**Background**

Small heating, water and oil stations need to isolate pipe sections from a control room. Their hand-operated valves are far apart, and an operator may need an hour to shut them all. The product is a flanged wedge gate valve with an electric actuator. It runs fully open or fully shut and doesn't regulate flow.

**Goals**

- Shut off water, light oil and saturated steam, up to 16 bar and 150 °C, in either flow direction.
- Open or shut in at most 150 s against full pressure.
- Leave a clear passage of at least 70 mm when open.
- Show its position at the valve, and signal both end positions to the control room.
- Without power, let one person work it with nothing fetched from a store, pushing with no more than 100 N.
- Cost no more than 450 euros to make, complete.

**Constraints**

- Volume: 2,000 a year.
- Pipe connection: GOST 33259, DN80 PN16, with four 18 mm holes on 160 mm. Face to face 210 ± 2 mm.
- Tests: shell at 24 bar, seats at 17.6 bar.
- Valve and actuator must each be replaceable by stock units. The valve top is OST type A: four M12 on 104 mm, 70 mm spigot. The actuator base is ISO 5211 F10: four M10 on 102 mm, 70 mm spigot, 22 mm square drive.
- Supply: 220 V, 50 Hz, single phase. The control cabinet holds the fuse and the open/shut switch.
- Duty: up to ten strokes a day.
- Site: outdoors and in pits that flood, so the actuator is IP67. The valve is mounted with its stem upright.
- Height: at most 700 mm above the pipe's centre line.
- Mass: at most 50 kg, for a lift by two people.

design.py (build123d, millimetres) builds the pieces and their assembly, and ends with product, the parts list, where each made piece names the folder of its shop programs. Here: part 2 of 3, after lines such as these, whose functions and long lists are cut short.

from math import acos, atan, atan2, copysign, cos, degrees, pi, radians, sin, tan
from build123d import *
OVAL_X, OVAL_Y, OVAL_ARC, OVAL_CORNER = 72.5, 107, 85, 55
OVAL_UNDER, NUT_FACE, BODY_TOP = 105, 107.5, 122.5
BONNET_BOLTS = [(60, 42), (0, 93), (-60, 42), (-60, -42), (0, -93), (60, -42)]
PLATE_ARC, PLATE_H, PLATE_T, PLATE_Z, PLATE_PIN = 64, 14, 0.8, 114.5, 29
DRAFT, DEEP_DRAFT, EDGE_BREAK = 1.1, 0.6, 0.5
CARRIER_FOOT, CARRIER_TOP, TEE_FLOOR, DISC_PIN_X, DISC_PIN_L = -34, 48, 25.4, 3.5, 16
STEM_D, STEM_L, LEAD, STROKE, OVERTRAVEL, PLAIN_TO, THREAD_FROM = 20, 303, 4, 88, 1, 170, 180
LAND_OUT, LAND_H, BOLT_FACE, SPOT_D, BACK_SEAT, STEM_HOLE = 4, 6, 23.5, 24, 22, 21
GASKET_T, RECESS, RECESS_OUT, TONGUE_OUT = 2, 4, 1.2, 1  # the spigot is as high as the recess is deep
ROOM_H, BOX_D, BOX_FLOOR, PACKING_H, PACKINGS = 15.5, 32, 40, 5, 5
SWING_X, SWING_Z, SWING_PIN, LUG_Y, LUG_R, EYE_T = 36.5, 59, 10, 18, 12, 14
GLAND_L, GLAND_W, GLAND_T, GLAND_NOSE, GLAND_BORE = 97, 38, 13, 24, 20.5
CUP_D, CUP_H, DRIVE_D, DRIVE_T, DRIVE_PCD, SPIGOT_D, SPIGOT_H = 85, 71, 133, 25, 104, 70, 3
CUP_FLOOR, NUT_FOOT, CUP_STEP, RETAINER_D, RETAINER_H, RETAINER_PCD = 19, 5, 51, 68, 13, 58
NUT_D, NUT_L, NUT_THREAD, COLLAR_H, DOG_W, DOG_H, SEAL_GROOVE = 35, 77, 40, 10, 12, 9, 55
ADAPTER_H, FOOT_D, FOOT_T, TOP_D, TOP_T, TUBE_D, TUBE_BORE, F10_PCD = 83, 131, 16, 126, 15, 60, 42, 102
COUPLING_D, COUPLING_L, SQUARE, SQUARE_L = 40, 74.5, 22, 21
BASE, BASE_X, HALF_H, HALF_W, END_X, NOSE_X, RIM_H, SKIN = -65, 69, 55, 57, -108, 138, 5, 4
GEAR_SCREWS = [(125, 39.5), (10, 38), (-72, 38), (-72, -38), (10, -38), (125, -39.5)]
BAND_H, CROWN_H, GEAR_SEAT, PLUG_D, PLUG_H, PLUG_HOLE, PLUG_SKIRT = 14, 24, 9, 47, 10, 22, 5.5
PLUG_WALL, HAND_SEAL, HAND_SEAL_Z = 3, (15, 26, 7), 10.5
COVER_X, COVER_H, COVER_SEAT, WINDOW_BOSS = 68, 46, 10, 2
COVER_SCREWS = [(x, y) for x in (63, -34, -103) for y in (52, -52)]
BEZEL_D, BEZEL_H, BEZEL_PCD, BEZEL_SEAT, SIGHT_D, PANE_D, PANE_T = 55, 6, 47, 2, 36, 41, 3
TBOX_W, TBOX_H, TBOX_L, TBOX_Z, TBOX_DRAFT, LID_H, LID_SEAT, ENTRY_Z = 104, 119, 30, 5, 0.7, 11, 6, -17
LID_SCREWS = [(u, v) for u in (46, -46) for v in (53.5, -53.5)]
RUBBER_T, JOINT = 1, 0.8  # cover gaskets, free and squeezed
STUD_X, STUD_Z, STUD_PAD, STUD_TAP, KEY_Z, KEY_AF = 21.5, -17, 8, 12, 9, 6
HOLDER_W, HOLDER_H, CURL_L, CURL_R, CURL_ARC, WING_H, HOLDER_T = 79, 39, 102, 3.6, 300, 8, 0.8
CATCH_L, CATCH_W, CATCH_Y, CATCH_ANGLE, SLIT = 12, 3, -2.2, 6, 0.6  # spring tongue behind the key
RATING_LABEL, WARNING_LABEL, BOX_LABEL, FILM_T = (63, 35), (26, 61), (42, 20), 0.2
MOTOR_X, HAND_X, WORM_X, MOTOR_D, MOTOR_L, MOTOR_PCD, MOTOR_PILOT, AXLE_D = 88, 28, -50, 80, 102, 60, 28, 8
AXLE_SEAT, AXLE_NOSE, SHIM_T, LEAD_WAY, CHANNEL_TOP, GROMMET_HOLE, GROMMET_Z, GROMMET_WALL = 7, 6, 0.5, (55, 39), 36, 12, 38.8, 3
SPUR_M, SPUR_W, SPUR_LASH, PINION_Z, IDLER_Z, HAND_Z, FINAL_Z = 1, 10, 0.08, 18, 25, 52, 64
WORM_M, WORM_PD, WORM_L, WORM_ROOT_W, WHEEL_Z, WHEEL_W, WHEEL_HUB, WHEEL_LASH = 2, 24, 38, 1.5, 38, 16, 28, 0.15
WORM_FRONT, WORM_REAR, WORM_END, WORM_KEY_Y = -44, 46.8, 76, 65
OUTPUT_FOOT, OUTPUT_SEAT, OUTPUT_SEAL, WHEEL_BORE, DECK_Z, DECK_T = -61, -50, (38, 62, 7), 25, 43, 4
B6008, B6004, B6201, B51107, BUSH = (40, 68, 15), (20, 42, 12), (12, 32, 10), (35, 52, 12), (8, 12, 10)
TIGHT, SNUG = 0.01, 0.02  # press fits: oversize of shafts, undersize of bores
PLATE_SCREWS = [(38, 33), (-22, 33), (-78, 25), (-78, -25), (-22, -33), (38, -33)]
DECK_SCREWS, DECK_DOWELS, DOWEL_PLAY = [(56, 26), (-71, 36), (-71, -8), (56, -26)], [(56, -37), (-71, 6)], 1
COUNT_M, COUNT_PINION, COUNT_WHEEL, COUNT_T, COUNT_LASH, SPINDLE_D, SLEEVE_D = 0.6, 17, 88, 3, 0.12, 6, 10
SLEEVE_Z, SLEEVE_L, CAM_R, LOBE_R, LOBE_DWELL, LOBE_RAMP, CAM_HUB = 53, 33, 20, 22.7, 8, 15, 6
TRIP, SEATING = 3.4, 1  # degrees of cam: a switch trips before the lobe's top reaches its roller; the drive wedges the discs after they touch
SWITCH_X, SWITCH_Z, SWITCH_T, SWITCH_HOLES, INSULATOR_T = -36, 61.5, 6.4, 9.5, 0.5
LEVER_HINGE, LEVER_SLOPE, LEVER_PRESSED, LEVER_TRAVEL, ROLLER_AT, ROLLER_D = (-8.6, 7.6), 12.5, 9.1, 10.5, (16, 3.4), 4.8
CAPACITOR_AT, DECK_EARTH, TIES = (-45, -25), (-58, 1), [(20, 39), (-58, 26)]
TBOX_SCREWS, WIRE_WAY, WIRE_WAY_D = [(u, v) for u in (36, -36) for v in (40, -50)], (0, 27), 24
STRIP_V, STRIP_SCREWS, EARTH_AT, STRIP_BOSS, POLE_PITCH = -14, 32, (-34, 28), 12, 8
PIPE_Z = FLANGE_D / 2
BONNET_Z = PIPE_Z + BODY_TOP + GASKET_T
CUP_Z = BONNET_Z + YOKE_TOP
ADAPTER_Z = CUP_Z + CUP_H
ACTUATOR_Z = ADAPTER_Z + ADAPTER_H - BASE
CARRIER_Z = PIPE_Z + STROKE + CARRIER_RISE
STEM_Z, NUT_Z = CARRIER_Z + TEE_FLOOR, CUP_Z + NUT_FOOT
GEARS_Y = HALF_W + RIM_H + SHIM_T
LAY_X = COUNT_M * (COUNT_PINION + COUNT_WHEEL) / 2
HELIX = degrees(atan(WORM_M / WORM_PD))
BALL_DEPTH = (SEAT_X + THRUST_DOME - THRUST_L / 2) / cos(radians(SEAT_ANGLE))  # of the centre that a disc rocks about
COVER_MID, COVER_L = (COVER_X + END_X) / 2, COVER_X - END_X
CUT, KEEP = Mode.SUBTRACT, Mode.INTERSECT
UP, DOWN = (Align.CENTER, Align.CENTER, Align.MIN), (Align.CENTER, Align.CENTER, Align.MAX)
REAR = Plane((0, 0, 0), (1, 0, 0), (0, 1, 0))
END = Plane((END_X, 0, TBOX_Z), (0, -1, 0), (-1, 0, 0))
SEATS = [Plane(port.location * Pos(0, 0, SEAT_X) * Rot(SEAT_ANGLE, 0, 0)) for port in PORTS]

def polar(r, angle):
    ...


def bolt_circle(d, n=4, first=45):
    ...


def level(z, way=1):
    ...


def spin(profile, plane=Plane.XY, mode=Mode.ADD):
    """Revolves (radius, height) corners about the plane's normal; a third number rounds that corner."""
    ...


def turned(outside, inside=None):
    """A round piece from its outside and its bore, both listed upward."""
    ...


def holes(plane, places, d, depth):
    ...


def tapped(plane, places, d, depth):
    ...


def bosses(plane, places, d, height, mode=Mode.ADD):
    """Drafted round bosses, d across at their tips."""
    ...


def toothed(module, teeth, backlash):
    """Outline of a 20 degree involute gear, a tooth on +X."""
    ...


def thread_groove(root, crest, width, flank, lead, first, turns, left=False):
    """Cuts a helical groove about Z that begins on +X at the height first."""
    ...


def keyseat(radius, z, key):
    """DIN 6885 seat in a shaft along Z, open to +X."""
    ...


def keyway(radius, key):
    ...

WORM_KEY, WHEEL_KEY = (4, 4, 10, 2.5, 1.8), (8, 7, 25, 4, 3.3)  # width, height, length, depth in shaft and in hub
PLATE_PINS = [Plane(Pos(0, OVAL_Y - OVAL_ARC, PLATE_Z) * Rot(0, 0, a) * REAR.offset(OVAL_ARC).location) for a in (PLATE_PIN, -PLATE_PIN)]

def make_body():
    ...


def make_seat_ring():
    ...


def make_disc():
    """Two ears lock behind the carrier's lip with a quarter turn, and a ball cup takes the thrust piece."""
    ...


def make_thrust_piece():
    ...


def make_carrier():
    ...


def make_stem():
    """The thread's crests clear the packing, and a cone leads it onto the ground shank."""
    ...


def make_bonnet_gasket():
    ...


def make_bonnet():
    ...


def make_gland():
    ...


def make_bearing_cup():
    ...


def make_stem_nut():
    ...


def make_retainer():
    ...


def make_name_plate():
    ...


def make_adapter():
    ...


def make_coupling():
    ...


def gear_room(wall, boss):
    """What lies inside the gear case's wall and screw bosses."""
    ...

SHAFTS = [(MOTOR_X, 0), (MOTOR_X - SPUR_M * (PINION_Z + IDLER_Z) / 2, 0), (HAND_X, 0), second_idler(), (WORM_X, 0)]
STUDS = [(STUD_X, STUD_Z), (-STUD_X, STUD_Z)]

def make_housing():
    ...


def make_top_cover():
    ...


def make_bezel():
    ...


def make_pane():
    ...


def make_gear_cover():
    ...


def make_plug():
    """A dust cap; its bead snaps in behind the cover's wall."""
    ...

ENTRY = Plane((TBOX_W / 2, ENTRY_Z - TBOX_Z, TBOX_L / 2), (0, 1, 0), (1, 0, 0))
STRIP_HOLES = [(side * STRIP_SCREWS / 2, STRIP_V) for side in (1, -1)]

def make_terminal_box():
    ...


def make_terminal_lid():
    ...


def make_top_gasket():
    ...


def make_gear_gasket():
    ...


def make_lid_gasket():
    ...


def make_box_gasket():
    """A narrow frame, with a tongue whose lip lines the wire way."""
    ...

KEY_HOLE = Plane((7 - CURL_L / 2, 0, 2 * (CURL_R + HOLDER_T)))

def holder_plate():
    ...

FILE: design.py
def make_key_holder():
    """The key slides freely in the curl; the tongue, drawn as bent, presses on its flat."""
    run, rise = polar(CATCH_L, CATCH_ANGLE)
    with BuildPart() as holder:
        extrude(holder_plate(), HOLDER_T)
        revolve(holder.faces().sort_by(Axis.Y)[-1], Axis((0, 0, HOLDER_T + CURL_R), (1, 0, 0)), CURL_ARC)
        holes(KEY_HOLE, [(0, 0)], 3, 2)
        with BuildSketch(Plane.XZ.offset(-CATCH_Y)):
            with Locations((CATCH_L / 2, 0)):
                Polygon((0, 0), (0, HOLDER_T), (-run, rise + HOLDER_T), (-run, rise), align=None)
        extrude(amount=CATCH_W / 2, both=True)
    return holder.part


def label(size):
    with BuildPart() as film:
        with BuildSketch():
            RectangleRounded(*size, 1)
        extrude(amount=FILM_T)
    return film.part


def make_rating_label():
    return label(RATING_LABEL)


def make_warning_label():
    return label(WARNING_LABEL)


def make_box_label():
    return label(BOX_LABEL)


# ---- Drive train

PINION_HUB, HAND_HUB, FINAL_HUB = (15, 18), (HAND_SEAL[0], 23.5), (17, GEARS_Y - WORM_REAR - B6201[2])  # diameter, height
PINION_SCREW = Plane.YZ.offset(PINION_HUB[0] / 2).shift_origin((PINION_HUB[0] / 2, 0, SPUR_W + 4))
HAND_OUT = [(HAND_HUB[0] / 2, SPUR_W), (HAND_HUB[0] / 2, HAND_HUB[1] - 2), (HAND_HUB[0] / 2 - 1, HAND_HUB[1])]
AXLE_PRESS, AXLE_SLIP, AXLE_RUN = AXLE_SEAT / 2 + 0.015, AXLE_SEAT / 2 - 0.015, AXLE_D / 2 - 0.02
AXLE_HEAD = [(AXLE_PRESS, 0.7 - RIM_H), (AXLE_PRESS, 0), (AXLE_RUN, 0), (AXLE_RUN, BUSH[2] - 0.4), (AXLE_RUN - 0.4, BUSH[2])]
SHORT_AXLE = [(AXLE_SLIP - 0.3, 0.2 - RIM_H), *AXLE_HEAD]
LONG_AXLE = [(AXLE_SLIP - 0.5, -RIM_H - AXLE_NOSE), (AXLE_SLIP, 1 - RIM_H - AXLE_NOSE), (AXLE_SLIP, 0.3 - RIM_H), *AXLE_HEAD]


def make_short_axle():
    return turned(SHORT_AXLE)


def make_long_axle():
    """Its nose dowels the gear plate to the housing."""
    return turned(LONG_AXLE)


def spur(teeth, bore):
    with BuildPart() as gear:
        extrude(toothed(SPUR_M, teeth, SPUR_LASH), SPUR_W, dir=(0, 0, 1))
        Hole(bore / 2)
    return gear.part


def make_motor_pinion():
    with BuildPart() as pinion:
        add(spur(PINION_Z, AXLE_D))
        add(ring(AXLE_D, *PINION_HUB))
        holes(PINION_SCREW, [(0, 0)], 4, PINION_HUB[0] / 2)
    return pinion.part


def make_idler_gear():
    return spur(IDLER_Z, BUSH[1])


HAND_SOCKET = (7, 9)  # depth of the hexagon, and of its drilled hole, which takes the chips


def make_hand_gear():
    """The key's socket is blind, so that no water passes through it to the gears."""
    with BuildPart() as gear:
        add(spur(HAND_Z, BUSH[1]))
        add(turned(HAND_OUT))
        holes(level(HAND_HUB[1]), [(0, 0)], KEY_AF + 0.2, HAND_SOCKET[1])
        holes(level(0, -1), [(0, 0)], BUSH[1], SPUR_W + 1)
        hex_socket(HAND_HUB[1], KEY_AF + 0.1, HAND_SOCKET[0])
    return gear.part


def make_final_gear():
    with BuildPart() as gear:
        add(spur(FINAL_Z, B6201[0]))
        add(Pos(0, 0, -FINAL_HUB[1]) * ring(B6201[0], *FINAL_HUB))
        keyway(B6201[0] / 2, WORM_KEY)
    return gear.part


WORM_TIP, WORM_ROOT, JOURNAL = WORM_PD / 2 + WORM_M, WORM_PD / 2 - 1.2 * WORM_M, (B6201[0] + TIGHT) / 2
GEAR_FIT, GEAR_FIT_FROM = B6201[0] / 2 - 0.015, WORM_REAR + B6201[2] - 0.3  # the final gear slides on and off by hand
WORM_OUT = [(JOURNAL - 0.5, WORM_FRONT - B6201[2]), (JOURNAL, WORM_FRONT - B6201[2] + 0.5), (JOURNAL, WORM_FRONT), (8.5, WORM_FRONT), (8.5, -WORM_L / 2 - 3),
            (WORM_TIP, 2 - WORM_L / 2), (WORM_TIP, WORM_L / 2 - 2), (8.5, WORM_L / 2 + 3), (8.5, WORM_REAR), (JOURNAL, WORM_REAR),
            (JOURNAL, GEAR_FIT_FROM), (GEAR_FIT, GEAR_FIT_FROM), (GEAR_FIT, WORM_END - 0.5), (GEAR_FIT - 0.5, WORM_END)]
WORM_CLIP, WHEEL_CLIP = (11.5, GEARS_Y + SPUR_W, 1.1), (23.9, WHEEL_HUB / 2, 1.3)  # DIN 471 grooves: root diameter, first flank, width


def make_worm_shaft():
    with BuildPart() as worm:
        add(turned(WORM_OUT), rotation=(0, 0, 60))
        thread_groove(WORM_ROOT, WORM_TIP + 0.3, WORM_ROOT_W, 20, pi * WORM_M, -4 * pi * WORM_M, 8)
        add(Pos(0, 0, WORM_CLIP[1]) * ring(WORM_CLIP[0], 20, WORM_CLIP[2]), mode=CUT)
        keyseat(B6201[0] / 2, WORM_KEY_Y, WORM_KEY)
    return worm.part


WHEEL_HUB_D = 40


def make_worm_wheel():
    """The hob only feeds through, so the teeth are helical. They are of aluminium bronze, which bears 660 MPa at this slow sliding,
    and are run in on the polished worm until it has bedded a track 4 wide and 0.06 deep, in place of a throat"""
    twist = degrees(WHEEL_W * tan(radians(HELIX)) / (WORM_M * WHEEL_Z))
    with BuildPart() as wheel:
        loft([Pos(0, 0, side * WHEEL_W / 2) * Rot(0, 0, side * twist) * toothed(WORM_M, WHEEL_Z, WHEEL_LASH) for side in (-1, 1)], ruled=True)
        Cylinder(WHEEL_HUB_D / 2, WHEEL_HUB)
        Hole(WHEEL_BORE / 2)
        keyway(WHEEL_BORE / 2, WHEEL_KEY)
    return wheel.part


OUTPUT_TOP, UPPER_SEAT, SPINDLE_FOOT = DECK_Z + 1, DECK_Z - B6004[2] - 0.3, 12
LOWER_R, UPPER_R, TRACK_R = (B6008[0] + TIGHT) / 2, (B6004[0] + TIGHT) / 2, OUTPUT_SEAL[0] / 2
OUTPUT_OUT = [(TRACK_R - 1, OUTPUT_FOOT), (TRACK_R, OUTPUT_FOOT + 2), (TRACK_R, OUTPUT_SEAT - 2), (LOWER_R, OUTPUT_SEAT),
              (LOWER_R, OUTPUT_SEAT + B6008[2]), (23, OUTPUT_SEAT + B6008[2]),
              (23, OUTPUT_SEAT + B6008[2] + 6), (18, OUTPUT_SEAT + B6008[2] + 11), (18, -WHEEL_HUB / 2), (WHEEL_BORE / 2, -WHEEL_HUB / 2),
              (WHEEL_BORE / 2, UPPER_SEAT - 0.5), (WHEEL_BORE / 2 - 0.5, UPPER_SEAT), (UPPER_R, UPPER_SEAT), (UPPER_R, OUTPUT_TOP - 0.5), (UPPER_R - 0.5, OUTPUT_TOP)]
SOCKET_L = 25
SOCKET_RELIEF = (31.5, OUTPUT_FOOT + SOCKET_L, 4.15)  # the corners' chips break into it


def make_output_shaft():
    with BuildPart() as shaft:
        add(turned(OUTPUT_OUT))
        holes(level(OUTPUT_FOOT, -1), [(0, 0)], SQUARE + 1, SOCKET_L + 5)
        holes(level(SOCKET_RELIEF[1], -1), [(0, 0)], SOCKET_RELIEF[0], SOCKET_RELIEF[2])
        with Locations((0, 0, OUTPUT_FOOT)):
            Box(SQUARE, SQUARE, SOCKET_L, align=UP, mode=CUT)  # ISO 5211 square
        holes(level(OUTPUT_TOP), [(0, 0)], SPINDLE_D, SPINDLE_FOOT + 1)
        add(Pos(0, 0, WHEEL_CLIP[1]) * ring(WHEEL_CLIP[0], 30, WHEEL_CLIP[2]), mode=CUT)
        keyseat(WHEEL_BORE / 2, 0, WHEEL_KEY)
    return shaft.part


def make_gear_plate():
    with BuildPart() as plate:
        extrude(gear_room(SKIN + 0.8, 7), RIM_H)
        holes(level(RIM_H), PLATE_SCREWS + MOTOR_SCREWS, 4.5, RIM_H)
        holes(level(RIM_H), SHAFTS[1:4], AXLE_SEAT, RIM_H)
        holes(level(RIM_H), SHAFTS[:1], MOTOR_PILOT, RIM_H)
        holes(level(RIM_H), SHAFTS[4:], B6201[1] - 6, RIM_H)
    return plate.part


MOTOR_SCREWS = [(MOTOR_X + u, v) for u, v in bolt_circle(MOTOR_PCD)]
SWITCH_SCREWS = [(SWITCH_X, side * SWITCH_HOLES / 2) for side in (1, -1)]
LAY_SEAT = DECK_T + 1
DOWEL_SLOT = Plane((*DECK_DOWELS[1], 0), Vector(DECK_DOWELS[0]) - DECK_DOWELS[1], (0, 0, 1))


# ---- Counter and switches

def deck_casting():
    with BuildPart() as deck:
        with BuildSketch():
            with Locations((COVER_MID, -1.5)):
                Rectangle(COVER_L - 2 * SKIN - 3, 2 * (HALF_W - SKIN) - 6)
            with Locations(*COVER_SCREWS):
                Rectangle(16, 16, mode=CUT)
            with Locations((LEAD_WAY[0] + 4, LEAD_WAY[1] + 7.5)):
                Rectangle(30, 30, mode=CUT)
            with Locations((END_X, 22)):
                Rectangle(62, 72, mode=CUT)
                Rectangle(27, 4 * HALF_W, mode=CUT)
            fillet(vertices(), 2)
        extrude(amount=DECK_T, taper=2)
        bosses(level(0, -1), [(0, 0)], B6004[1] + 7, B6004[2])
        bosses(level(0), [(LAY_X, 0)], 10, LAY_SEAT)
        bosses(level(0, -1), [(LAY_X, 0), *[(x, -y) for x, y in (CAPACITOR_AT, DECK_EARTH)]], 8, 3)
        with BuildSketch():
            with Locations((SWITCH_X, 0)):
                SlotOverall(SWITCH_HOLES + 8, 7, rotation=90)
        extrude(amount=SWITCH_Z - DECK_Z, taper=DRAFT)
        bosses(level(DECK_T, -1), [(x, -y + side * 4) for x, y in TIES for side in (1, -1)], 4, DECK_T, CUT)  # for cable ties
        bosses(level(DECK_T, -1), [(0, 0)], B6004[1] - 6, DECK_T, CUT)
        bosses(level(-B6004[2]), [(0, 0)], B6004[1] - 0.9, B6004[2], CUT)
    return deck.part


def make_deck():
    with BuildPart() as deck:
        add(deck_casting())
        holes(level(0), [(0, 0)], B6004[1], B6004[2])  # H7: it slides over the bearing
        holes(level(DECK_T), DECK_SCREWS, 4.5, DECK_T)
        holes(level(DECK_T), DECK_DOWELS[:1], 4, DECK_T)
        with BuildSketch(DOWEL_SLOT):
            SlotCenterToCenter(DOWEL_PLAY, 4)
        extrude(amount=DECK_T, mode=CUT)
        holes(level(DECK_T), [CAPACITOR_AT, DECK_EARTH], 4, 10)
        holes(level(LAY_SEAT), [(LAY_X, 0)], 3, 10)
        tapped(level(SWITCH_Z - DECK_Z), SWITCH_SCREWS, 2, 8)
    return deck.part


SPINDLE_GEAR = SLEEVE_Z - OUTPUT_TOP
SPINDLE_CLIP = (4, SPINDLE_GEAR + SLEEVE_L + 0.2, 0.75)  # DIN 6799 groove
SPINDLE_OUT = [(SPINDLE_D / 2 - 0.3, -SPINDLE_FOOT), (SPINDLE_D / 2 + 0.015, 1 - SPINDLE_FOOT), (SPINDLE_D / 2 + 0.015, 0), (4, 0), (4, SPINDLE_GEAR),
               (SPINDLE_D / 2 - 0.03, SPINDLE_GEAR), (SPINDLE_D / 2 - 0.03, SPINDLE_CLIP[1] + 2), (SPINDLE_D / 2 - 0.5, SPINDLE_CLIP[1] + 2.5)]


def make_counter_spindle():
    with BuildPart() as spindle:
        add(turned(SPINDLE_OUT))
        extrude(toothed(COUNT_M, COUNT_PINION, COUNT_LASH), SPINDLE_GEAR, dir=(0, 0, 1))
        add(Pos(0, 0, SPINDLE_CLIP[1]) * ring(SPINDLE_CLIP[0], 10, SPINDLE_CLIP[2]), mode=CUT)
    return spindle.part


def make_lay_gear():
    with BuildPart() as gear:
        extrude(toothed(COUNT_M, COUNT_WHEEL, COUNT_LASH), COUNT_T, dir=(0, 0, 1))
        extrude(toothed(COUNT_M, COUNT_PINION, COUNT_LASH), 9.6, dir=(0, 0, 1))
        spin([(0, 0), (2.19, 0), (2.1, 9.6), (0, 9.6)], mode=CUT)
    return gear.part


CAM_WHEEL_HUB = 4.5
SLEEVE_OUT = [(SLEEVE_D / 2 + 0.55, 0), (SLEEVE_D / 2 + 0.55, CAM_WHEEL_HUB - 1), (SLEEVE_D / 2 - 0.1, CAM_WHEEL_HUB), (SLEEVE_D / 2 - 0.1, SLEEVE_L - 0.5), (SLEEVE_D / 2 - 0.5, SLEEVE_L)]


def make_cam_wheel():
    with BuildPart() as wheel:
        extrude(toothed(COUNT_M, COUNT_WHEEL, COUNT_LASH), COUNT_T, dir=(0, 0, 1))
        bosses(level(0), [(0, 0)], SLEEVE_D + 7, CAM_WHEEL_HUB)
        Hole(SLEEVE_D / 2 + 0.5)
    return wheel.part


def make_cam_sleeve():
    """The wheel's seat is knurled, and drawn plain"""
    return turned(SLEEVE_OUT, [(SPINDLE_D / 2, 0), (SPINDLE_D / 2, SLEEVE_L)])


HUB_SCREW = Plane((0, SLEEVE_D / 2 + 6.2, COUNT_T + CAM_HUB / 2), (1, 0, 0), (0, 1, 0))


def screw_hub():
    """The set screw lies a quarter turn from the lobe, where a key reaches it while the lobe is on its switch."""
    with BuildSketch(level(COUNT_T)) as hub:
        Circle(SLEEVE_D / 2 + 3)
        Rectangle(6, HUB_SCREW.origin.Y, align=(Align.CENTER, Align.MIN))
    extrude(hub.sketch, CAM_HUB, taper=DRAFT)
    spin([(0, 0), (SLEEVE_D / 2 - 0.03, 0), (SLEEVE_D / 2 + 0.06, COUNT_T + CAM_HUB), (0, COUNT_T + CAM_HUB)], mode=CUT)


def cam_casting():
    with BuildPart() as cam:
        with BuildSketch():
            with BuildLine():
                ThreePointArc(*[polar(LOBE_R, a) for a in (-LOBE_DWELL, 0, LOBE_DWELL)])
                ThreePointArc(*[polar(CAM_R, a) for a in (LOBE_DWELL + LOBE_RAMP, 180, -LOBE_DWELL - LOBE_RAMP)])
                for side in (1, -1):
                    Line(polar(LOBE_R, side * LOBE_DWELL), polar(CAM_R, side * (LOBE_DWELL + LOBE_RAMP)))
            make_face()
        extrude(amount=COUNT_T, dir=(0, 0, 1))
        screw_hub()
    return cam.part


def dial_moulding():
    """Face down; a ring marks open, a full spot shut, and ticks that grow toward shut the quarters."""
    with BuildPart() as dial:
        Cylinder(SIGHT_D / 2, COUNT_T, align=UP)
        screw_hub()
        with BuildSketch():
            opened, *quarters, shut = PolarLocations(9.5, 5, 90, -CAM_SWEEP, endpoint=True).local_locations
            with Locations(opened, shut):
                Circle(3)
            with Locations(opened):
                Circle(1.8, mode=CUT)
            for place, length in zip(quarters, (3, 5, 7)):
                with Locations(place):
                    Rectangle(length, 1.2)
        extrude(amount=0.5, mode=CUT)
    return dial.part


CAM_SWEEP = 360 * STROKE / LEAD * (COUNT_PINION / COUNT_WHEEL) ** 2


def with_set_screw(blank):
    with BuildPart() as piece:
        add(blank)
        holes(HUB_SCREW, [(0, 0)], 3, 8)
    return piece.part


def make_limit_cam():
    return with_set_screw(cam_casting())


def make_dial():
    return with_set_screw(dial_moulding())


def make_switch_insulator():
    """Lies under each switch and reaches past its lugs."""
    with BuildPart() as sheet:
        with BuildSketch():
            with Locations((0, -3)):
                RectangleRounded(26, 20, 1)
            with GridLocations(SWITCH_HOLES, 1, 2, 1):
                Circle(1.5, mode=CUT)
        extrude(amount=INSULATOR_T)
    return sheet.part


# ---- Bought parts

def ring(bore, outside, height):
    with BuildPart() as part:
        Cylinder(outside / 2, height, align=UP)
        Hole(bore / 2)
    return part.part


def pin(d, length):
    with BuildPart() as part:
        Cylinder(d / 2, length, align=UP)
        chamfer(part.edges().filter_by(GeomType.CIRCLE), min(0.6, d / 10))
    return part.part


def hexagon(flats, height):
    with BuildPart() as part:
        with BuildSketch():
            RegularPolygon(flats / 2, 6, major_radius=False)
        extrude(amount=height)
        spin([(0, 0), (0.48 * flats, 0), (0.6 * flats, 0.07 * flats), (0.6 * flats, height - 0.07 * flats), (0.48 * flats, height), (0, height)], mode=KEEP)
    return part.part


def hex_socket(z, flats, depth):
    with BuildSketch(level(z)) as socket:
        RegularPolygon(flats / 2, 6, major_radius=False)
    extrude(socket.sketch, -depth, mode=CUT)


def hex_bolt(d, length):
    with BuildPart() as bolt:
        add(hexagon(*{10: (16, 6.4), 12: (18, 7.5)}[d]))
        add(Pos(0, 0, -length) * pin(d, length + 1))
    return bolt.part


def hex_nut(d, insert=0):
    flats, height = {8: (13, 6.8), 12: (18, 10.8)}[d]
    with BuildPart() as nut:
        add(hexagon(flats, height))
        if insert:
            spin([(0, height), (flats / 2 - 0.4, height), (flats / 2 - 0.4, height + insert, 1.2), (0, height + insert)])
        Hole(d / 2)
    return nut.part


def cap_screw(d, length):
    head, flats = {2: (3.8, 1.5), 2.5: (4.5, 2), 4: (7, 3), 5: (8.5, 4)}[d]
    with BuildPart() as screw:
        Cylinder(head / 2, d, align=UP)
        chamfer(screw.edges().sort_by(Axis.Z)[-1], d / 10)
        add(Pos(0, 0, -length) * pin(d, length + 1))
        hex_socket(d, flats, 0.55 * d)
    return screw.part


def make_shoulder_screw():
    with BuildPart() as screw:
        add(turned([(1.2, -7), (1.5, -6.7), (1.5, -1.5), (1.1, -1.5), (1.1, 0), (2, 0), (2, 10), (3.5, 10), (3.5, 12.7), (3.2, 13)]))
        hex_socket(13, 2, 1.5)
    return screw.part


def stud(d, length):
    with BuildPart() as part:
        Cylinder(d / 2, length, align=DOWN)
        chamfer(part.edges().filter_by(GeomType.CIRCLE), min(0.6, d / 10))
    return part.part


def set_screw(d, length):
    with BuildPart() as screw:
        add(stud(d, length))
        hex_socket(0, d / 2, d / 2)
    return screw.part


def spring_washer(bore, outside, height):
    with BuildPart() as washer:
        add(ring(bore, outside, height))
        with Locations(Location((outside / 2, 0, height / 2), (30, 0, 0))):
            Box(outside / 1.5, 0.4, 4 * height, mode=CUT)
    return washer.part


def circlip(groove, outside, height):
    with BuildPart() as clip:
        add(ring(groove, outside, height))
        with Locations((-outside / 2, 0)):
            Box(outside, 3.3, 4 * height, mode=CUT)
    return clip.part


def parallel_key(key):
    with BuildPart() as part:
        with BuildSketch():
            SlotOverall(key[2], key[0])
        extrude(amount=key[1])
        chamfer(part.edges().filter_by(Plane.XY), key[0] / 25)
    return part.part


def ball_bearing(bore, outside, width):
    """Outer ring with the balls, and inner ring with their race"""
    between = bore + 0.32 * (outside - bore)
    balls, race = [Pos(0, 0, width / 3 - play) * ring(between - 2 - 2 * play, outside, width / 3 + 2 * play) for play in (0, 0.05)]
    return ring(between + 0.1, outside, width) + balls, ring(bore, between, width) - race


def thrust_bearing(bore, outside, height):
    """Housing washer and shaft washer; the ball cage, which runs at half speed, is drawn with the first"""
    third = height / 3
    housed = turned([(outside / 2, 0, 0.6), (outside / 2, third), (outside / 2 - 1, third), (outside / 2 - 1, 2 * third)], [(bore / 2 + 1, 0), (bore / 2 + 1, 2 * third)])
    return housed, turned([(outside / 2 - 0.1, 2 * third), (outside / 2 - 0.1, height)], [(bore / 2, 2 * third), (bore / 2, height, 0.6)])


def o_ring(bore, cord):
    with BuildPart() as part:
        Torus((bore + cord) / 2, cord / 2)
    return part.part


def shaft_seal(bore, outside, width):
    lip, rim = bore / 2, outside / 2
    return turned([(rim - 0.7, 0), (rim, 0.7), (rim, width), (rim - 2, width), (rim - 2, 2), (lip + 2.2, 2), (lip + 2.5, 6.5)],
                  [(lip + 1.5, 0), (lip + 1.4, 2), (lip, 4.8), (lip, 5.2), (lip + 1.5, 6.5)])


def make_grommet():
    r, under = GROMMET_HOLE / 2, -GROMMET_WALL
    return turned([(r + 2, under - 2, 0.8), (r + 2, under, 0.8), (r, under), (r, 0), (r + 2, 0, 0.8), (r + 2, 2, 0.8)], [(r - 2, under - 2, 0.4), (r - 2, 2, 0.4)])


def make_swing_bolt():
    with BuildPart() as bolt:
        Cylinder(10, EYE_T, rotation=(90, 0, 0))
        fillet(bolt.edges().filter_by(GeomType.CIRCLE), 3)
        add(pin(12, 65))
        Cylinder(SWING_PIN / 2 + 0.05, EYE_T, rotation=(90, 0, 0), mode=CUT)
    return bolt.part


def make_grooved_pin():
    return turned([(0.8, -5), (1, -4.4), (1, 0), (1.75, 0), (1.4, 0.8), (0.5, 1.2)])


def make_hex_key():
    with BuildPart() as key:
        with BuildLine():
            FilletPolyline((-CURL_L / 2, 0), (77, 0), (77, 35), radius=8)
        with BuildSketch(Plane.YZ.offset(-CURL_L / 2)):
            RegularPolygon(KEY_AF / 2, 6, major_radius=False)
        sweep()
    return key.part


def make_cable_gland():
    with BuildPart() as gland:
        spin([(0, -8), (10, -8), (10, 0), (12, 0), (12, 1), (10.5, 1), (10.5, 17), (11.5, 17), (11.5, 26, 5), (0, 26)])
        add(Pos(0, 0, 1) * hexagon(24, 5.5))
        add(Pos(0, 0, 7.5) * hexagon(24, 10))
        Hole(6)
    return gland.part


def make_motor():
    with BuildPart() as motor:
        Cylinder(MOTOR_D / 2, MOTOR_L, align=DOWN)
        chamfer(motor.edges().filter_by(GeomType.CIRCLE), 2)
        Cylinder(MOTOR_PILOT / 2 - 0.02, 3, align=UP)
        holes(level(0), bolt_circle(MOTOR_PCD), 4, 10)
        holes(level(3), [(0, 0)], AXLE_D + 0.1, 33)
    return motor.part


def make_motor_shaft():
    with BuildPart() as shaft:
        add(Pos(0, 0, -30) * pin(AXLE_D, 53.5))
        with Locations((AXLE_D / 2, 0, 15)):
            Box(1, AXLE_D, 10, align=UP, mode=CUT)
    return shaft.part


SWITCH_LUGS = {"COM": -8, "NO": 0.8, "NC": 8}


def make_switch():
    with BuildPart() as switch:
        with BuildSketch():
            with Locations((0, 2.2)):
                Rectangle(19.8, 10.2)
            chamfer(vertices(), 0.4)
            with GridLocations(SWITCH_HOLES, 1, 2, 1):
                Circle(2.35 / 2, mode=CUT)
        extrude(amount=SWITCH_T)
        with Locations((*LEVER_HINGE, SWITCH_T / 2)):
            Box(2, 2, 5.4)
            Box(2, 2, 3.7, mode=CUT)
            Cylinder(0.3, 5.4)
    return switch.part


def make_switch_lugs():
    with BuildPart() as lugs:
        with Locations(*[(x, -6.1, SWITCH_T / 2) for x in SWITCH_LUGS.values()]):
            Box(0.5, 6.4, 3.2)
        holes(Plane.YZ.offset(10), [(-7.1, SWITCH_T / 2)], 1.6, 20)
    return lugs.part


def make_switch_lever():
    """About its hinge; the roller is drawn as one with it"""
    with BuildPart() as lever:
        with BuildSketch():
            Rectangle(ROLLER_AT[0], 0.3, align=(Align.MIN, Align.MIN))
            Circle(0.65)
            Circle(0.35, mode=CUT)
            with Locations(ROLLER_AT):
                Rectangle(2, ROLLER_AT[1], align=(Align.CENTER, Align.MAX))
                Circle(ROLLER_D / 2)
        extrude(amount=1.8, both=True)
    return lever.part


def make_capacitor():
    with BuildPart() as capacitor:
        Box(14, 10, 2.5, align=UP)
        Hole(2.15)
        with Locations((-29.5, 0)):
            Box(47, 23, 35, align=UP)
    return capacitor.part


def make_terminal_strip():
    with BuildPart() as strip:
        Box(45, 5.1, 2.5, align=UP)
        with GridLocations(POLE_PITCH, 1, 6, 1):
            Box(POLE_PITCH - 1, 16.5, 6.4, align=UP)
            with GridLocations(1, 8.4, 1, 2):
                Cylinder(3.05, 13, align=UP)
                with Locations((0, 0, 13)):
                    Cylinder(2.25, 1.5, align=DOWN, mode=CUT)
            with Locations((0, 0, 3.4)):
                Cylinder(1.4, 17, rotation=(90, 0, 0), mode=CUT)
        with GridLocations(STRIP_SCREWS, 1, 2, 1):
            Hole(1.35)
    return strip.part


def in_mesh(centres, teeth):
    """The angle of each gear of a train at which its teeth fall into the gaps of the one before."""
    angles = [0]
    for a, b, driver, driven in zip(centres, centres[1:], teeth, teeth[1:]):
        way = degrees(atan2(b[1] - a[1], b[0] - a[0]))
        angles.append((way + 180 + (180 - (angles[-1] - way) * driver) / driven) % (360 / driven))
    return angles


def at(plane, places, z=0):
    return [plane.location * Pos(u, v, z) for u, v in places]


def copies(name, count, first=1):
    return [f"{name}-{k}" for k in range(first, first + count)]


if __name__ == "__main__":
    middle = Pos(0, 0, ACTUATOR_Z)
    rear, front = Plane(middle * REAR.location), Plane(middle * Plane.XZ.offset(HALF_W).location)
    deck, cover = level(ACTUATOR_Z + DECK_Z), level(ACTUATOR_Z + HALF_H + JOINT)
    gear_cover, box = rear.offset(HALF_W + RIM_H + JOINT), Plane(middle * END.offset(JOINT).location)
    lid, window = box.offset(TBOX_L + JOINT), cover.offset(COVER_H + WINDOW_BOSS)
    under_adapter, squeezed, flip = level(ADAPTER_Z + ADAPTER_H - TOP_T, -1), Pos(0, 0, -(RUBBER_T + JOINT) / 2), Rot(180, 0, 0)
    gland_z, swing = BONNET_Z + BOX_FLOOR + PACKINGS * PACKING_H + GLAND_NOSE, [(SWING_X, 0), (-SWING_X, 0)]
    train = [PINION_Z, IDLER_Z, HAND_Z, IDLER_Z, FINAL_Z]
    gears = [place * Rot(0, 0, angle) for place, angle in zip(at(rear, SHAFTS, GEARS_Y), in_mesh(SHAFTS[::-1], train[::-1])[::-1])]
    switch_z = [SWITCH_Z + k * (INSULATOR_T + SWITCH_T) for k in (1, 2)]  # their tops
    switches = [middle * Pos(SWITCH_X, 0, z) * Rot(0, 0, 90) * flip for z in switch_z]
    levers = [place * Pos(*LEVER_HINGE, SWITCH_T / 2) * Rot(0, 0, LEVER_SLOPE - pressed) for place, pressed in zip(switches, (LEVER_PRESSED, 0))]
    roller = (levers[0] * Pos(ROLLER_AT)).position
    lobe = degrees(atan2(roller.Y, roller.X))
    cams = [middle * Pos(0, 0, switch_z[0] - (SWITCH_T - COUNT_T) / 2) * Rot(0, 0, lobe - LOBE_DWELL) * flip,
            middle * Pos(0, 0, switch_z[1] - (SWITCH_T + COUNT_T) / 2) * Rot(0, 0, lobe + LOBE_DWELL + TRIP + CAM_SWEEP + SEATING)]
    dial = middle * Pos(0, 0, SLEEVE_Z + SLEEVE_L + COUNT_T) * flip
    key = front.location * Pos(0, KEY_Z, HOLDER_T + CURL_R + 0.16)
    discs = [Plane(Pos(0, 0, PIPE_Z + STROKE) * seat.location) for seat in SEATS]
    thrust = [Pos(0, 0, CUP_Z + CUP_FLOOR), Pos(0, 0, CUP_Z + CUP_FLOOR + 2 * B51107[2] + COLLAR_H) * flip]
    retainer_z = thrust[1].position.Z
    worm, sideways = rear.location * Pos(WORM_X, 0), Rot(0, 90, 0)

    plate, earths = rear.offset(HALF_W + RIM_H), at(box, [EARTH_AT], STRIP_BOSS) + at(deck, [DECK_EARTH], DECK_T)
    m4_seats = {"Top cover screw": at(cover, COVER_SCREWS, COVER_SEAT), "Lid screw": at(lid, LID_SCREWS, LID_SEAT), "Earth screw": earths, "Box screw": at(box, TBOX_SCREWS, 3),
                "Deck screw": at(deck, DECK_SCREWS, DECK_T), "Plate screw": at(plate, PLATE_SCREWS), "Motor screw": at(plate, MOTOR_SCREWS)}
    worm_bearings = [worm * Pos(0, 0, y) for y in (WORM_FRONT - B6201[2], WORM_REAR)]

    seat_ring, disc, idler, cam, switch, lever = make_seat_ring(), make_disc(), make_idler_gear(), make_limit_cam(), make_switch(), make_switch_lever()
    bolt_m12, bolt_m10, nut_m12, screw_m5 = hex_bolt(12, 60), hex_bolt(10, 35), hex_nut(12), cap_screw(5, 18)
    on_washer = {length: Pos(0, 0, 0.9) * cap_screw(4, length) for length in (8, 12, 16, 20)}
    washer_m4, washer_m5 = spring_washer(4.1, 7.6, 0.9), spring_washer(5.1, 9.2, 1.2)
    housing_washer, shaft_washer = thrust_bearing(*B51107)

    assembly = Compound(children=[
        Pos(0, 0, PIPE_Z) * make_body(),  # Body-1
        *[Pos(0, 0, PIPE_Z) * seat.location * seat_ring for seat in SEATS],  # Seat ring
        Pos(0, OVAL_Y - OVAL_ARC, PIPE_Z + PLATE_Z) * make_name_plate(),  # Name plate-1
        *[Pos(0, 0, PIPE_Z) * place.offset(PLATE_T).location * make_grooved_pin() for place in PLATE_PINS],  # Grooved pin
        Pos(0, 0, CARRIER_Z) * make_carrier(),  # Disc carrier-1
        *[place.location * disc for place in discs],  # Disc
        Pos(0, 0, discs[0].offset(-BALL_DEPTH).origin.Z) * sideways * make_thrust_piece(),  # Thrust piece-1
        *[Pos(x, 0, CARRIER_Z + CARRIER_FOOT) * pin(4, DISC_PIN_L) for x in (DISC_PIN_X, -DISC_PIN_X)],  # Disc pin
        Pos(0, 0, STEM_Z) * make_stem(),  # Stem-1
        Pos(0, 0, BONNET_Z - RECESS - GASKET_T) * make_bonnet_gasket(),  # Bonnet gasket-1
        Pos(0, 0, BONNET_Z) * make_bonnet(),  # Bonnet-1
        *[place * bolt_m12 for place in at(level(BONNET_Z + BOLT_FACE), BONNET_BOLTS)],  # Bonnet bolt
        *[place * flip * nut_m12 for place in at(level(PIPE_Z + NUT_FACE), BONNET_BOLTS)],  # Bonnet nut
        *[Pos(0, 0, BONNET_Z + BOX_FLOOR + k * PACKING_H) * ring(STEM_D, BOX_D, PACKING_H) for k in range(PACKINGS)],  # Packing ring
        Pos(0, 0, gland_z) * make_gland(),  # Gland-1
        *[place * make_swing_bolt() for place in at(level(BONNET_Z + SWING_Z), swing)],  # Swing bolt
        *[Pos(x, LUG_Y, BONNET_Z + SWING_Z) * Rot(90, 0, 0) * pin(SWING_PIN, 2 * LUG_Y) for x, _ in swing],  # Swing pin
        *[place * nut_m12 for place in at(level(gland_z + GLAND_T), swing)],  # Gland nut
        Pos(0, 0, CUP_Z) * make_bearing_cup(),  # Bearing cup-1
        *[place * housing_washer for place in thrust],  # Thrust bearing
        *[place * shaft_washer for place in thrust],  # Thrust bearing shaft washer
        Pos(0, 0, NUT_Z) * make_stem_nut(),  # Stem nut-1
        Pos(0, 0, NUT_Z + SEAL_GROOVE) * o_ring(31.5, 2),  # Grease seal-1
        Pos(0, 0, retainer_z) * make_retainer(),  # Retainer-1
        Pos(RETAINER_PCD / 2, 0, CUP_Z + CUP_STEP + 12) * set_screw(4, 12),  # Retainer set screw-1
        Pos(0, 0, NUT_Z + NUT_L) * make_coupling(),  # Coupling-1
        Pos(0, 0, ADAPTER_Z) * make_adapter(),  # Adapter-1
        *[place * stud(12, 55) for place in at(level(ADAPTER_Z + 36), bolt_circle(DRIVE_PCD))],  # Adapter stud
        *[place * nut_m12 for place in at(level(ADAPTER_Z + FOOT_T), bolt_circle(DRIVE_PCD))],  # Adapter nut
        *[place * ring(10.5, 20, 2) for place in at(under_adapter, bolt_circle(F10_PCD))],  # Washer
        *[place * spring_washer(10.2, 18.1, 2.2) for place in at(under_adapter, bolt_circle(F10_PCD), 2)],  # Spring washer M10
        *[place * bolt_m10 for place in at(under_adapter, bolt_circle(F10_PCD), 4.2)],  # Actuator bolt
        middle * make_housing(),  # Housing-1
        middle * Pos(0, 0, OUTPUT_FOOT + 1) * shaft_seal(*OUTPUT_SEAL),  # Output seal-1
        middle * Pos(*LEAD_WAY, GROMMET_Z) * make_grommet(),  # Grommet-1
        middle * Pos(0, 0, OUTPUT_SEAT) * ball_bearing(*B6008)[0],  # Lower bearing-1
        middle * Pos(0, 0, OUTPUT_SEAT) * ball_bearing(*B6008)[1],  # Lower bearing inner ring-1
        middle * Pos(0, 0, UPPER_SEAT) * ball_bearing(*B6004)[0],  # Upper bearing-1
        middle * Pos(0, 0, UPPER_SEAT) * ball_bearing(*B6004)[1],  # Upper bearing inner ring-1
        middle * make_output_shaft(),  # Output shaft-1
        middle * Pos(WHEEL_BORE / 2 - WHEEL_KEY[3], 0) * sideways * parallel_key(WHEEL_KEY),  # Wheel key-1
        middle * make_worm_wheel(),  # Worm wheel-1
        middle * Pos(0, 0, WHEEL_CLIP[1] + 0.05) * circlip(WHEEL_CLIP[0], 30, 1.2),  # Wheel circlip-1
        *[place * ball_bearing(*B6201)[0] for place in worm_bearings],  # Worm bearing
        *[place * ball_bearing(*B6201)[1] for place in worm_bearings],  # Worm bearing inner ring
        worm * make_worm_shaft(),  # Worm shaft-1
        worm * Pos(B6201[0] / 2 - WORM_KEY[3], 0, WORM_KEY_Y) * sideways * parallel_key(WORM_KEY),  # Worm key-1
        worm * Pos(0, 0, WORM_CLIP[1] + 0.05) * circlip(WORM_CLIP[0], 15.5, 1),  # Worm circlip-1
        rear.location * Pos(0, 0, HALF_W) * make_gear_plate(),  # Gear plate-1
        *[place * on_washer[12] for place in m4_seats["Plate screw"]],  # Plate screw
        rear.location * Pos(MOTOR_X, 0, HALF_W) * make_motor(),  # Motor-1
        gears[0] * Pos(0, 0, HALF_W - GEARS_Y) * make_motor_shaft(),  # Motor shaft-1
        *[place * on_washer[12] for place in m4_seats["Motor screw"]],  # Motor screw
        gears[0] * make_motor_pinion(),  # Motor pinion-1
        gears[0] * PINION_SCREW.location * set_screw(4, 4),  # Pinion set screw-1
        gears[1] * Pos(0, 0, -SHIM_T) * make_short_axle(),  # Short axle-1
        *[place * Pos(0, 0, -SHIM_T) * make_long_axle() for place in gears[2:4]],  # Long axle
        *[place * Pos(0, 0, -SHIM_T) * ring(AXLE_D, 14, SHIM_T) for place in gears[1:4]],  # Gear shim
        *[place * ring(BUSH[0], BUSH[1] + 0.03, BUSH[2]) for place in gears[1:4]],  # Gear bush
        *[place * idler for place in gears[1::2]],  # Idler gear
        gears[2] * make_hand_gear(),  # Hand gear-1
        gears[4] * make_final_gear(),  # Final gear-1
        gear_cover.location * squeezed * make_gear_gasket(),  # Gear gasket-1
        gear_cover.location * make_gear_cover(),  # Gear cover-1
        gear_cover.location * Pos(HAND_X, 0, HAND_SEAL_Z) * shaft_seal(*HAND_SEAL),  # Hand drive seal-1
        *[place * washer_m5 for place in at(gear_cover, GEAR_SCREWS, GEAR_SEAT)],  # Spring washer M5
        *[place * screw_m5 for place in at(gear_cover, GEAR_SCREWS, GEAR_SEAT + 1.2)],  # Gear cover screw
        gear_cover.location * Pos(HAND_X, 0, CROWN_H) * make_plug(),  # Plug-1
        deck.location * make_deck(),  # Deck-1
        *[place * pin(4, 10) for place in at(deck, DECK_DOWELS, -6)],  # Deck dowel
        *[place * on_washer[12] for place in m4_seats["Deck screw"]],  # Deck screw
        middle * Pos(0, 0, OUTPUT_TOP) * make_counter_spindle(),  # Counter spindle-1
        deck.location * Pos(LAY_X, 0, LAY_SEAT) * Rot(0, 0, 180 / COUNT_WHEEL) * make_lay_gear(),  # Lay gear-1
        deck.location * Pos(LAY_X, 0, LAY_SEAT) * make_shoulder_screw(),  # Shoulder screw-1
        middle * Pos(0, 0, SLEEVE_Z) * Rot(0, 0, -180 * COUNT_PINION / COUNT_WHEEL**2) * make_cam_wheel(),  # Cam wheel-1
        middle * Pos(0, 0, SLEEVE_Z) * make_cam_sleeve(),  # Cam sleeve-1
        middle * Pos(0, 0, OUTPUT_TOP + SPINDLE_CLIP[1]) * circlip(SPINDLE_CLIP[0], 9, 0.7),  # Spindle clip-1
        *[place * cam for place in cams],  # Limit cam
        dial * make_dial(),  # Dial-1
        *[place * HUB_SCREW.offset(-0.3).location * set_screw(3, 6) for place in (*cams, dial)],  # Cam set screw
        *[place * switch for place in switches],  # Limit switch
        *[place * make_switch_lugs() for place in switches],  # Switch lugs
        *[place * lever for place in levers],  # Switch lever
        *[place * Pos(0, 0, SWITCH_T) * make_switch_insulator() for place in switches],  # Switch insulator
        *[place * cap_screw(2, 20) for place in at(level(ACTUATOR_Z + switch_z[1]), SWITCH_SCREWS)],  # Switch screw
        deck.location * Pos(*CAPACITOR_AT, DECK_T) * make_capacitor(),  # Capacitor-1
        deck.location * Pos(*CAPACITOR_AT, DECK_T + 2.5) * cap_screw(4, 8),  # Capacitor screw-1
        cover.location * squeezed * make_top_gasket(),  # Top gasket-1
        cover.location * make_top_cover(),  # Top cover-1
        *[place * washer_m4 for seats in m4_seats.values() for place in seats],  # Spring washer M4
        *[place * on_washer[20] for place in m4_seats["Top cover screw"]],  # Top cover screw
        window.location * Pos(0, 0, -PANE_T - 0.75) * o_ring(36, 2),  # Window seal-1
        window.location * Pos(0, 0, -PANE_T) * make_pane(),  # Pane-1
        window.location * make_bezel(),  # Bezel-1
        *[place * cap_screw(2.5, 8) for place in at(window, bolt_circle(BEZEL_PCD, first=0), BEZEL_SEAT)],  # Bezel screw
        cover.location * Pos(-91, 0, COVER_H) * make_warning_label(),  # Warning label-1
        box.location * squeezed * make_box_gasket(),  # Box gasket-1
        box.location * make_terminal_box(),  # Terminal box-1
        box.location * Pos(0, TBOX_H / 2, TBOX_L) * Rot(-90 - TBOX_DRAFT, 0, 0) * Pos(0, BOX_LABEL[1] / 2 + 1) * make_box_label(),  # Box label-1
        *[place * on_washer[12] for place in m4_seats["Box screw"]],  # Box screw
        box.location * Pos(0, STRIP_V, STRIP_BOSS) * make_terminal_strip(),  # Terminal strip-1
        *[place * cap_screw(2.5, 12) for place in at(box, STRIP_HOLES, STRIP_BOSS + 6.4)],  # Strip screw
        *[place * on_washer[8] for place in earths],  # Earth screw
        box.location * ENTRY.offset(-0.6).location * make_cable_gland(),  # Cable gland-1
        box.location * ENTRY.offset(10).location * ring(7, 12, 14.5),  # Cable gland seal-1
        lid.location * squeezed * make_lid_gasket(),  # Lid gasket-1
        lid.location * make_terminal_lid(),  # Terminal lid-1
        *[place * on_washer[16] for place in m4_seats["Lid screw"]],  # Lid screw
        front.location * Pos(-13.5, 35) * make_rating_label(),  # Rating label-1
        front.location * Pos(0, KEY_Z) * make_key_holder(),  # Key holder-1
        key * make_hex_key(),  # Hex key-1
        *[place * set_screw(8, 30) for place in at(front, STUDS, 20)],  # Holder stud
        *[place * hex_nut(8) for place in at(front, STUDS, HOLDER_T)],  # Holder nut
        *[place * Rot(0, 0, 30) * hex_nut(8, 2.4) for place in at(front, STUDS, HOLDER_T + 6.8)],  # Holder lock nut
    ])

    YELLOW, GREY = "#f5bd0c paint", "#8c9696 paint"
    MOTOR = "reversible capacitor motor 220 V 120 W 1350 rpm, short duty, 80 x 102, with thermal cut-out 110 C"
    SWITCH = "subminiature microswitch with lever, roller, 20 x 10, 5 A 250 V, solder"
    CABLE_GLAND, THRUST = "cable gland M20 x 1.5, cable 6 to 12 mm, nylon, IP68", "thrust ball bearing GOST 7872 type 8107, 35 x 52 x 12"
    thrust_parts = ["Thrust bearing", "Thrust bearing shaft washer"]
    made = {
        "Body": ("cast steel", GREY), "Bonnet": ("cast steel", GREY), "Gland": ("cast steel", GREY), "Bearing cup": ("cast steel", GREY),
        "Seat ring": ("stainless steel 304", "ground steel"), "Disc": ("stainless steel 420", "ground steel"), "Disc carrier": ("cast steel", "steel"),
        "Thrust piece": ("stainless steel 420", "steel"), "Stem": ("stainless steel 420", "stainless steel"), "Stem nut": ("brass C360", "brass"),
        "Retainer": ("steel C45", "blackened steel"), "Bonnet gasket": ("aramid paper", "black"), "Name plate": ("stainless steel 304", "stainless steel"),
        "Adapter": ("ductile iron", YELLOW), "Coupling": ("steel C45", "blackened steel"),
        **{name: ("aluminium A380", YELLOW) for name in ("Housing", "Top cover", "Gear cover", "Terminal box", "Terminal lid")},
        **{name: ("rubber NBR", "black rubber") for name in ("Top gasket", "Gear gasket", "Box gasket", "Lid gasket")},
        **{name: ("alloy steel 42CrMo4", "steel") for name in ("Motor pinion", "Idler gear", "Hand gear", "Final gear", "Worm shaft", "Output shaft", "Short axle", "Long axle")},
        "Worm wheel": ("bronze CuAl10", "bronze"), "Gear plate": ("mild steel S235", "zinc steel"), "Deck": ("aluminium A380", "aluminium"),
        "Counter spindle": ("stainless steel 303", "stainless steel"), "Cam sleeve": ("brass C360", "brass"), "Lay gear": ("acetal (POM)", "white plastic"),
        "Cam wheel": ("PA6", "white plastic"), "Limit cam": ("aluminium A380", "aluminium"), "Dial": ("PA6-GF30", "white plastic"), "Switch insulator": ("PET", "white plastic"),
        "Bezel": ("brass C360", "chrome"), "Pane": ("acrylic", "clear"), "Plug": ("rubber NBR", "black rubber"),
        "Key holder": ("stainless spring steel 301", "stainless steel"), "Rating label": ("PET", "white plastic"),
        "Warning label": ("PET", "light grey plastic"), "Box label": ("PET", "light grey plastic")}
    standard = {
        "Bonnet bolt": ("ISO4017 M12x60", GREY), "Bonnet nut": ("ISO4032 M12", GREY), "Gland nut": ("ISO4032 M12", GREY), "Swing pin": ("ISO2338 10x36", GREY),
        "Adapter stud": ("ROD M12x55", "zinc steel"), "Adapter nut": ("ISO4032 M12", "zinc steel"), "Actuator bolt": ("ISO4017 M10x35", "zinc steel"),
        "Washer": ("ISO7089 M10", "zinc steel"), "Grease seal": ("ORING 31.5x2", "black rubber"), "Window seal": ("ORING 36x2", "black rubber"),
        **{name + part: (f"BEARING {size}", "steel") for name, size in (("Lower bearing", 6008), ("Upper bearing", 6004), ("Worm bearing", 6201)) for part in ("", " inner ring")},
        **{name: (size, "stainless steel") for size, names in {
            "ISO2338 4x10": ["Deck dowel"], "DIN6799 4": ["Spindle clip"],
            "ISO4762 M4x12": ["Plate screw", "Motor screw", "Deck screw", "Box screw"], "ISO4762 M4x8": ["Capacitor screw", "Earth screw"],
            "ISO4762 M4x16": ["Lid screw"], "ISO4762 M4x20": ["Top cover screw"], "ISO4762 M5x18": ["Gear cover screw"], "ISO4762 M2x20": ["Switch screw"],
            "ISO4762 M2.5x8": ["Bezel screw"], "ISO4762 M2.5x12": ["Strip screw"], "ISO4026 M3x6": ["Cam set screw"], "ISO4026 M4x4": ["Pinion set screw"],
            "ISO4026 M4x12": ["Retainer set screw"], "ISO4026 M8x30": ["Holder stud"], "ISO4032 M8": ["Holder nut"], "ISO7040 M8": ["Holder lock nut"]}.items() for name in names}}
    units = {  # as sold, material, finish, grams
        "Motor": (MOTOR, "steel", "steel", 2900), "Motor shaft": (MOTOR, "steel", "steel", 21),
        "Limit switch": (SWITCH, "pbt", "black plastic", 1.3), "Switch lever": (SWITCH, "stainless steel 301", "stainless steel", 0.25), "Switch lugs": (SWITCH, "brass", "silver-plated", 0.28),
        "Cable gland": (CABLE_GLAND, "pa6", "light grey plastic", 10), "Cable gland seal": (CABLE_GLAND, "rubber", "black rubber", 1.5),
        **{name: (THRUST, "bearing steel 100Cr6", "ground steel", grams) for name, grams in zip(thrust_parts, (52, 32))},
        "Capacitor": ("run capacitor 5 uF 450 V, 47 x 35 x 23, leads", "abs", "black plastic", 49),
        "Terminal strip": ("terminal strip, 6 poles, 2.5 mm2, 450 V, 24 A", "pa6", "white plastic", 13),
        "Packing ring": ("die-formed expanded graphite packing ring 20 x 32, 6 square", "graphite", "dark grey", 4),  # drawn as the gland has squeezed it, by a sixth
        "Swing bolt": ("swing bolt GOST 3033 M12 x 65", "steel C45", GREY, 70), "Hex key": ("hexagon key ISO 2936, 6 mm", "steel", "chrome", 39),
        "Grooved pin": ("grooved pin 2 x 5, round head, steel, ISO 8746", "mild steel", "zinc steel", 0.2),
        "Disc pin": ("full-length grooved pin ISO 8740, 4 x 16, A2", "stainless steel 304", "stainless steel", 1.6),
        "Output seal": ("rotary shaft seal 38 x 62 x 7, type A, nbr", "rubber", "black rubber", 27),
        "Hand drive seal": ("rotary shaft seal 15 x 26 x 7, type A, nbr", "rubber", "black rubber", 5.5),
        "Grommet": ("rubber grommet for a 12 mm hole, 12 x 8, 3 mm panel", "rubber", "black rubber", 1),
        "Gear shim": ("shim ring 8 x 14 x 0.5, steel, DIN 988", "steel", "steel", 0.4),
        "Gear bush": ("sintered bronze bush 8 x 12 x 10", "sintered bronze", "bronze", 4), "Shoulder screw": ("shoulder screw 4 x 10, M3, 12.9", "alloy steel 12.9", "blackened steel", 2),
        "Wheel key": ("parallel key DIN6885 A 8 x 7 x 25, steel C45", "steel C45", "steel", 10), "Worm key": ("parallel key DIN6885 A 4 x 4 x 10, steel C45", "steel C45", "steel", 1),
        "Wheel circlip": ("shaft circlip DIN 471 25 x 1.2, groove 23.9 x 1.3", "spring steel", "blackened steel", 2),
        "Worm circlip": ("shaft circlip DIN 471 12 x 1, groove 11.5 x 1.1", "spring steel", "blackened steel", 0.5),
        **{f"Spring washer M{d}": (f"spring lock washer M{d}, DIN 127 B", "zinc steel", "zinc steel", grams) for d, grams in ((4, 0.2), (5, 0.4), (10, 2.6))}}
    pieces = {name: {"folder": name.lower().replace(" ", "_"), "material": material, "finish": finish} for name, (material, finish) in made.items()}
    pieces |= {name: dict(zip(("bought", "finish"), entry)) for name, entry in standard.items()}
    pieces |= {name: dict(zip(("bought", "material", "finish", "grams"), entry)) for name, entry in units.items()}
    for name, male, d, pitch, start, end in [("Swing bolt", True, 12, 1.75, 30, 65), ("Shoulder screw", True, 3, 0.5, -1.5, -7), ("Cable gland", True, 20, 1.5, 0, -8),
                                             ("Retainer", True, RETAINER_D, 1.5, 0, RETAINER_H), ("Bearing cup", False, RETAINER_D, 1.5, CUP_STEP, CUP_H - SPIGOT_H - 1)]:
        pieces[name]["threads"] = [{"male": male, "d": d, "pitch": pitch, "from": [0, 0, start], "to": [0, 0, end]}]
    pieces["Motor"]["threads"] = [{"male": False, "d": 4, "pitch": 0.7, "from": [x, y, 0], "to": [x, y, -10]} for x, y in bolt_circle(MOTOR_PCD)]
    pieces["Housing"]["threads"] = [{"male": False, "d": 8, "pitch": 1.25, "from": [x, -HALF_W, z], "to": [x, STUD_TAP - HALF_W, z]} for x, z in STUDS]
    for name in ("Key holder", "Wheel circlip", "Worm circlip", "Spindle clip"):
        pieces[name]["flexible"] = True

    # Turns of each shaft for one of the motor
    turns = {"motor": 1, "first idler": -PINION_Z / IDLER_Z, "hand drive": PINION_Z / HAND_Z, "second idler": -PINION_Z / IDLER_Z, "worm": PINION_Z / FINAL_Z}
    turns["output"] = turns["worm"] / WHEEL_Z
    turns["lay"] = -turns["output"] * COUNT_PINION / COUNT_WHEEL
    turns["cams"] = -turns["lay"] * COUNT_PINION / COUNT_WHEEL
    turns["gate"] = turns["output"] * LEAD / 360
    shut = -STROKE / turns["gate"]
    X, Y, Z, BACK_X, BACK_Y, BELOW = [1, 0, 0], [0, 1, 0], [0, 0, 1], [-1, 0, 0], [0, -1, 0], [0, 0, -1]

    def joint(name, place, axis, kind="hinge"):
        return {"name": name, "type": kind, "on": "frame", "moves": name, "at": list(place), "axis": axis,
                "range": sorted(travel * turns[name] / turns["gate"] for travel in (-STROKE, OVERTRAVEL))}

    def put(names, way, travel=60, **how):
        return {"put": [names] if isinstance(names, str) else names, "from": list(way), "travel": travel, **how}

    def fasten(name, way, *numbers):
        """M4 screws of one name, each on its spring washer."""
        screws = [screw for kind, seats in m4_seats.items() for screw in copies(kind, len(seats))]
        these = [f"{name}-{k}" for k in numbers] or copies(name, len(m4_seats[name]))
        return put([f"Spring washer M4-{screws.index(screw) + 1}" for screw in these], way), put(these, way)

    def guide(names, *path):
        return {"put": names, "path": list(path)}

    def group(name, first, *steps):
        return {"group": name, "steps": [{"put": [first]}, *steps]}

    def lock_disc(k):
        way = list(discs[k - 1].z_dir)
        return put(f"Disc-{k}", way, turn={"at": list(discs[k - 1].origin), "axis": way, "angle": 90}), put(f"Disc pin-{k}", BELOW)

    def inside(x, y, z):
        return [x, y, ACTUATOR_Z + z]

    def lug(k, x, reach=9.3):
        return list((switches[k - 1] * Pos(x, -reach, SWITCH_T / 2)).position)

    poles = [list(box.from_local_coords(((2.5 - k) * POLE_PITCH, STRIP_V + 8.25, STRIP_BOSS + 3.4))) for k in range(6)]

    product = {
        "name": "Flanged wedge gate valve DN80 PN16 with electric actuator",
        "yearly": 2000,
        "pieces": pieces,
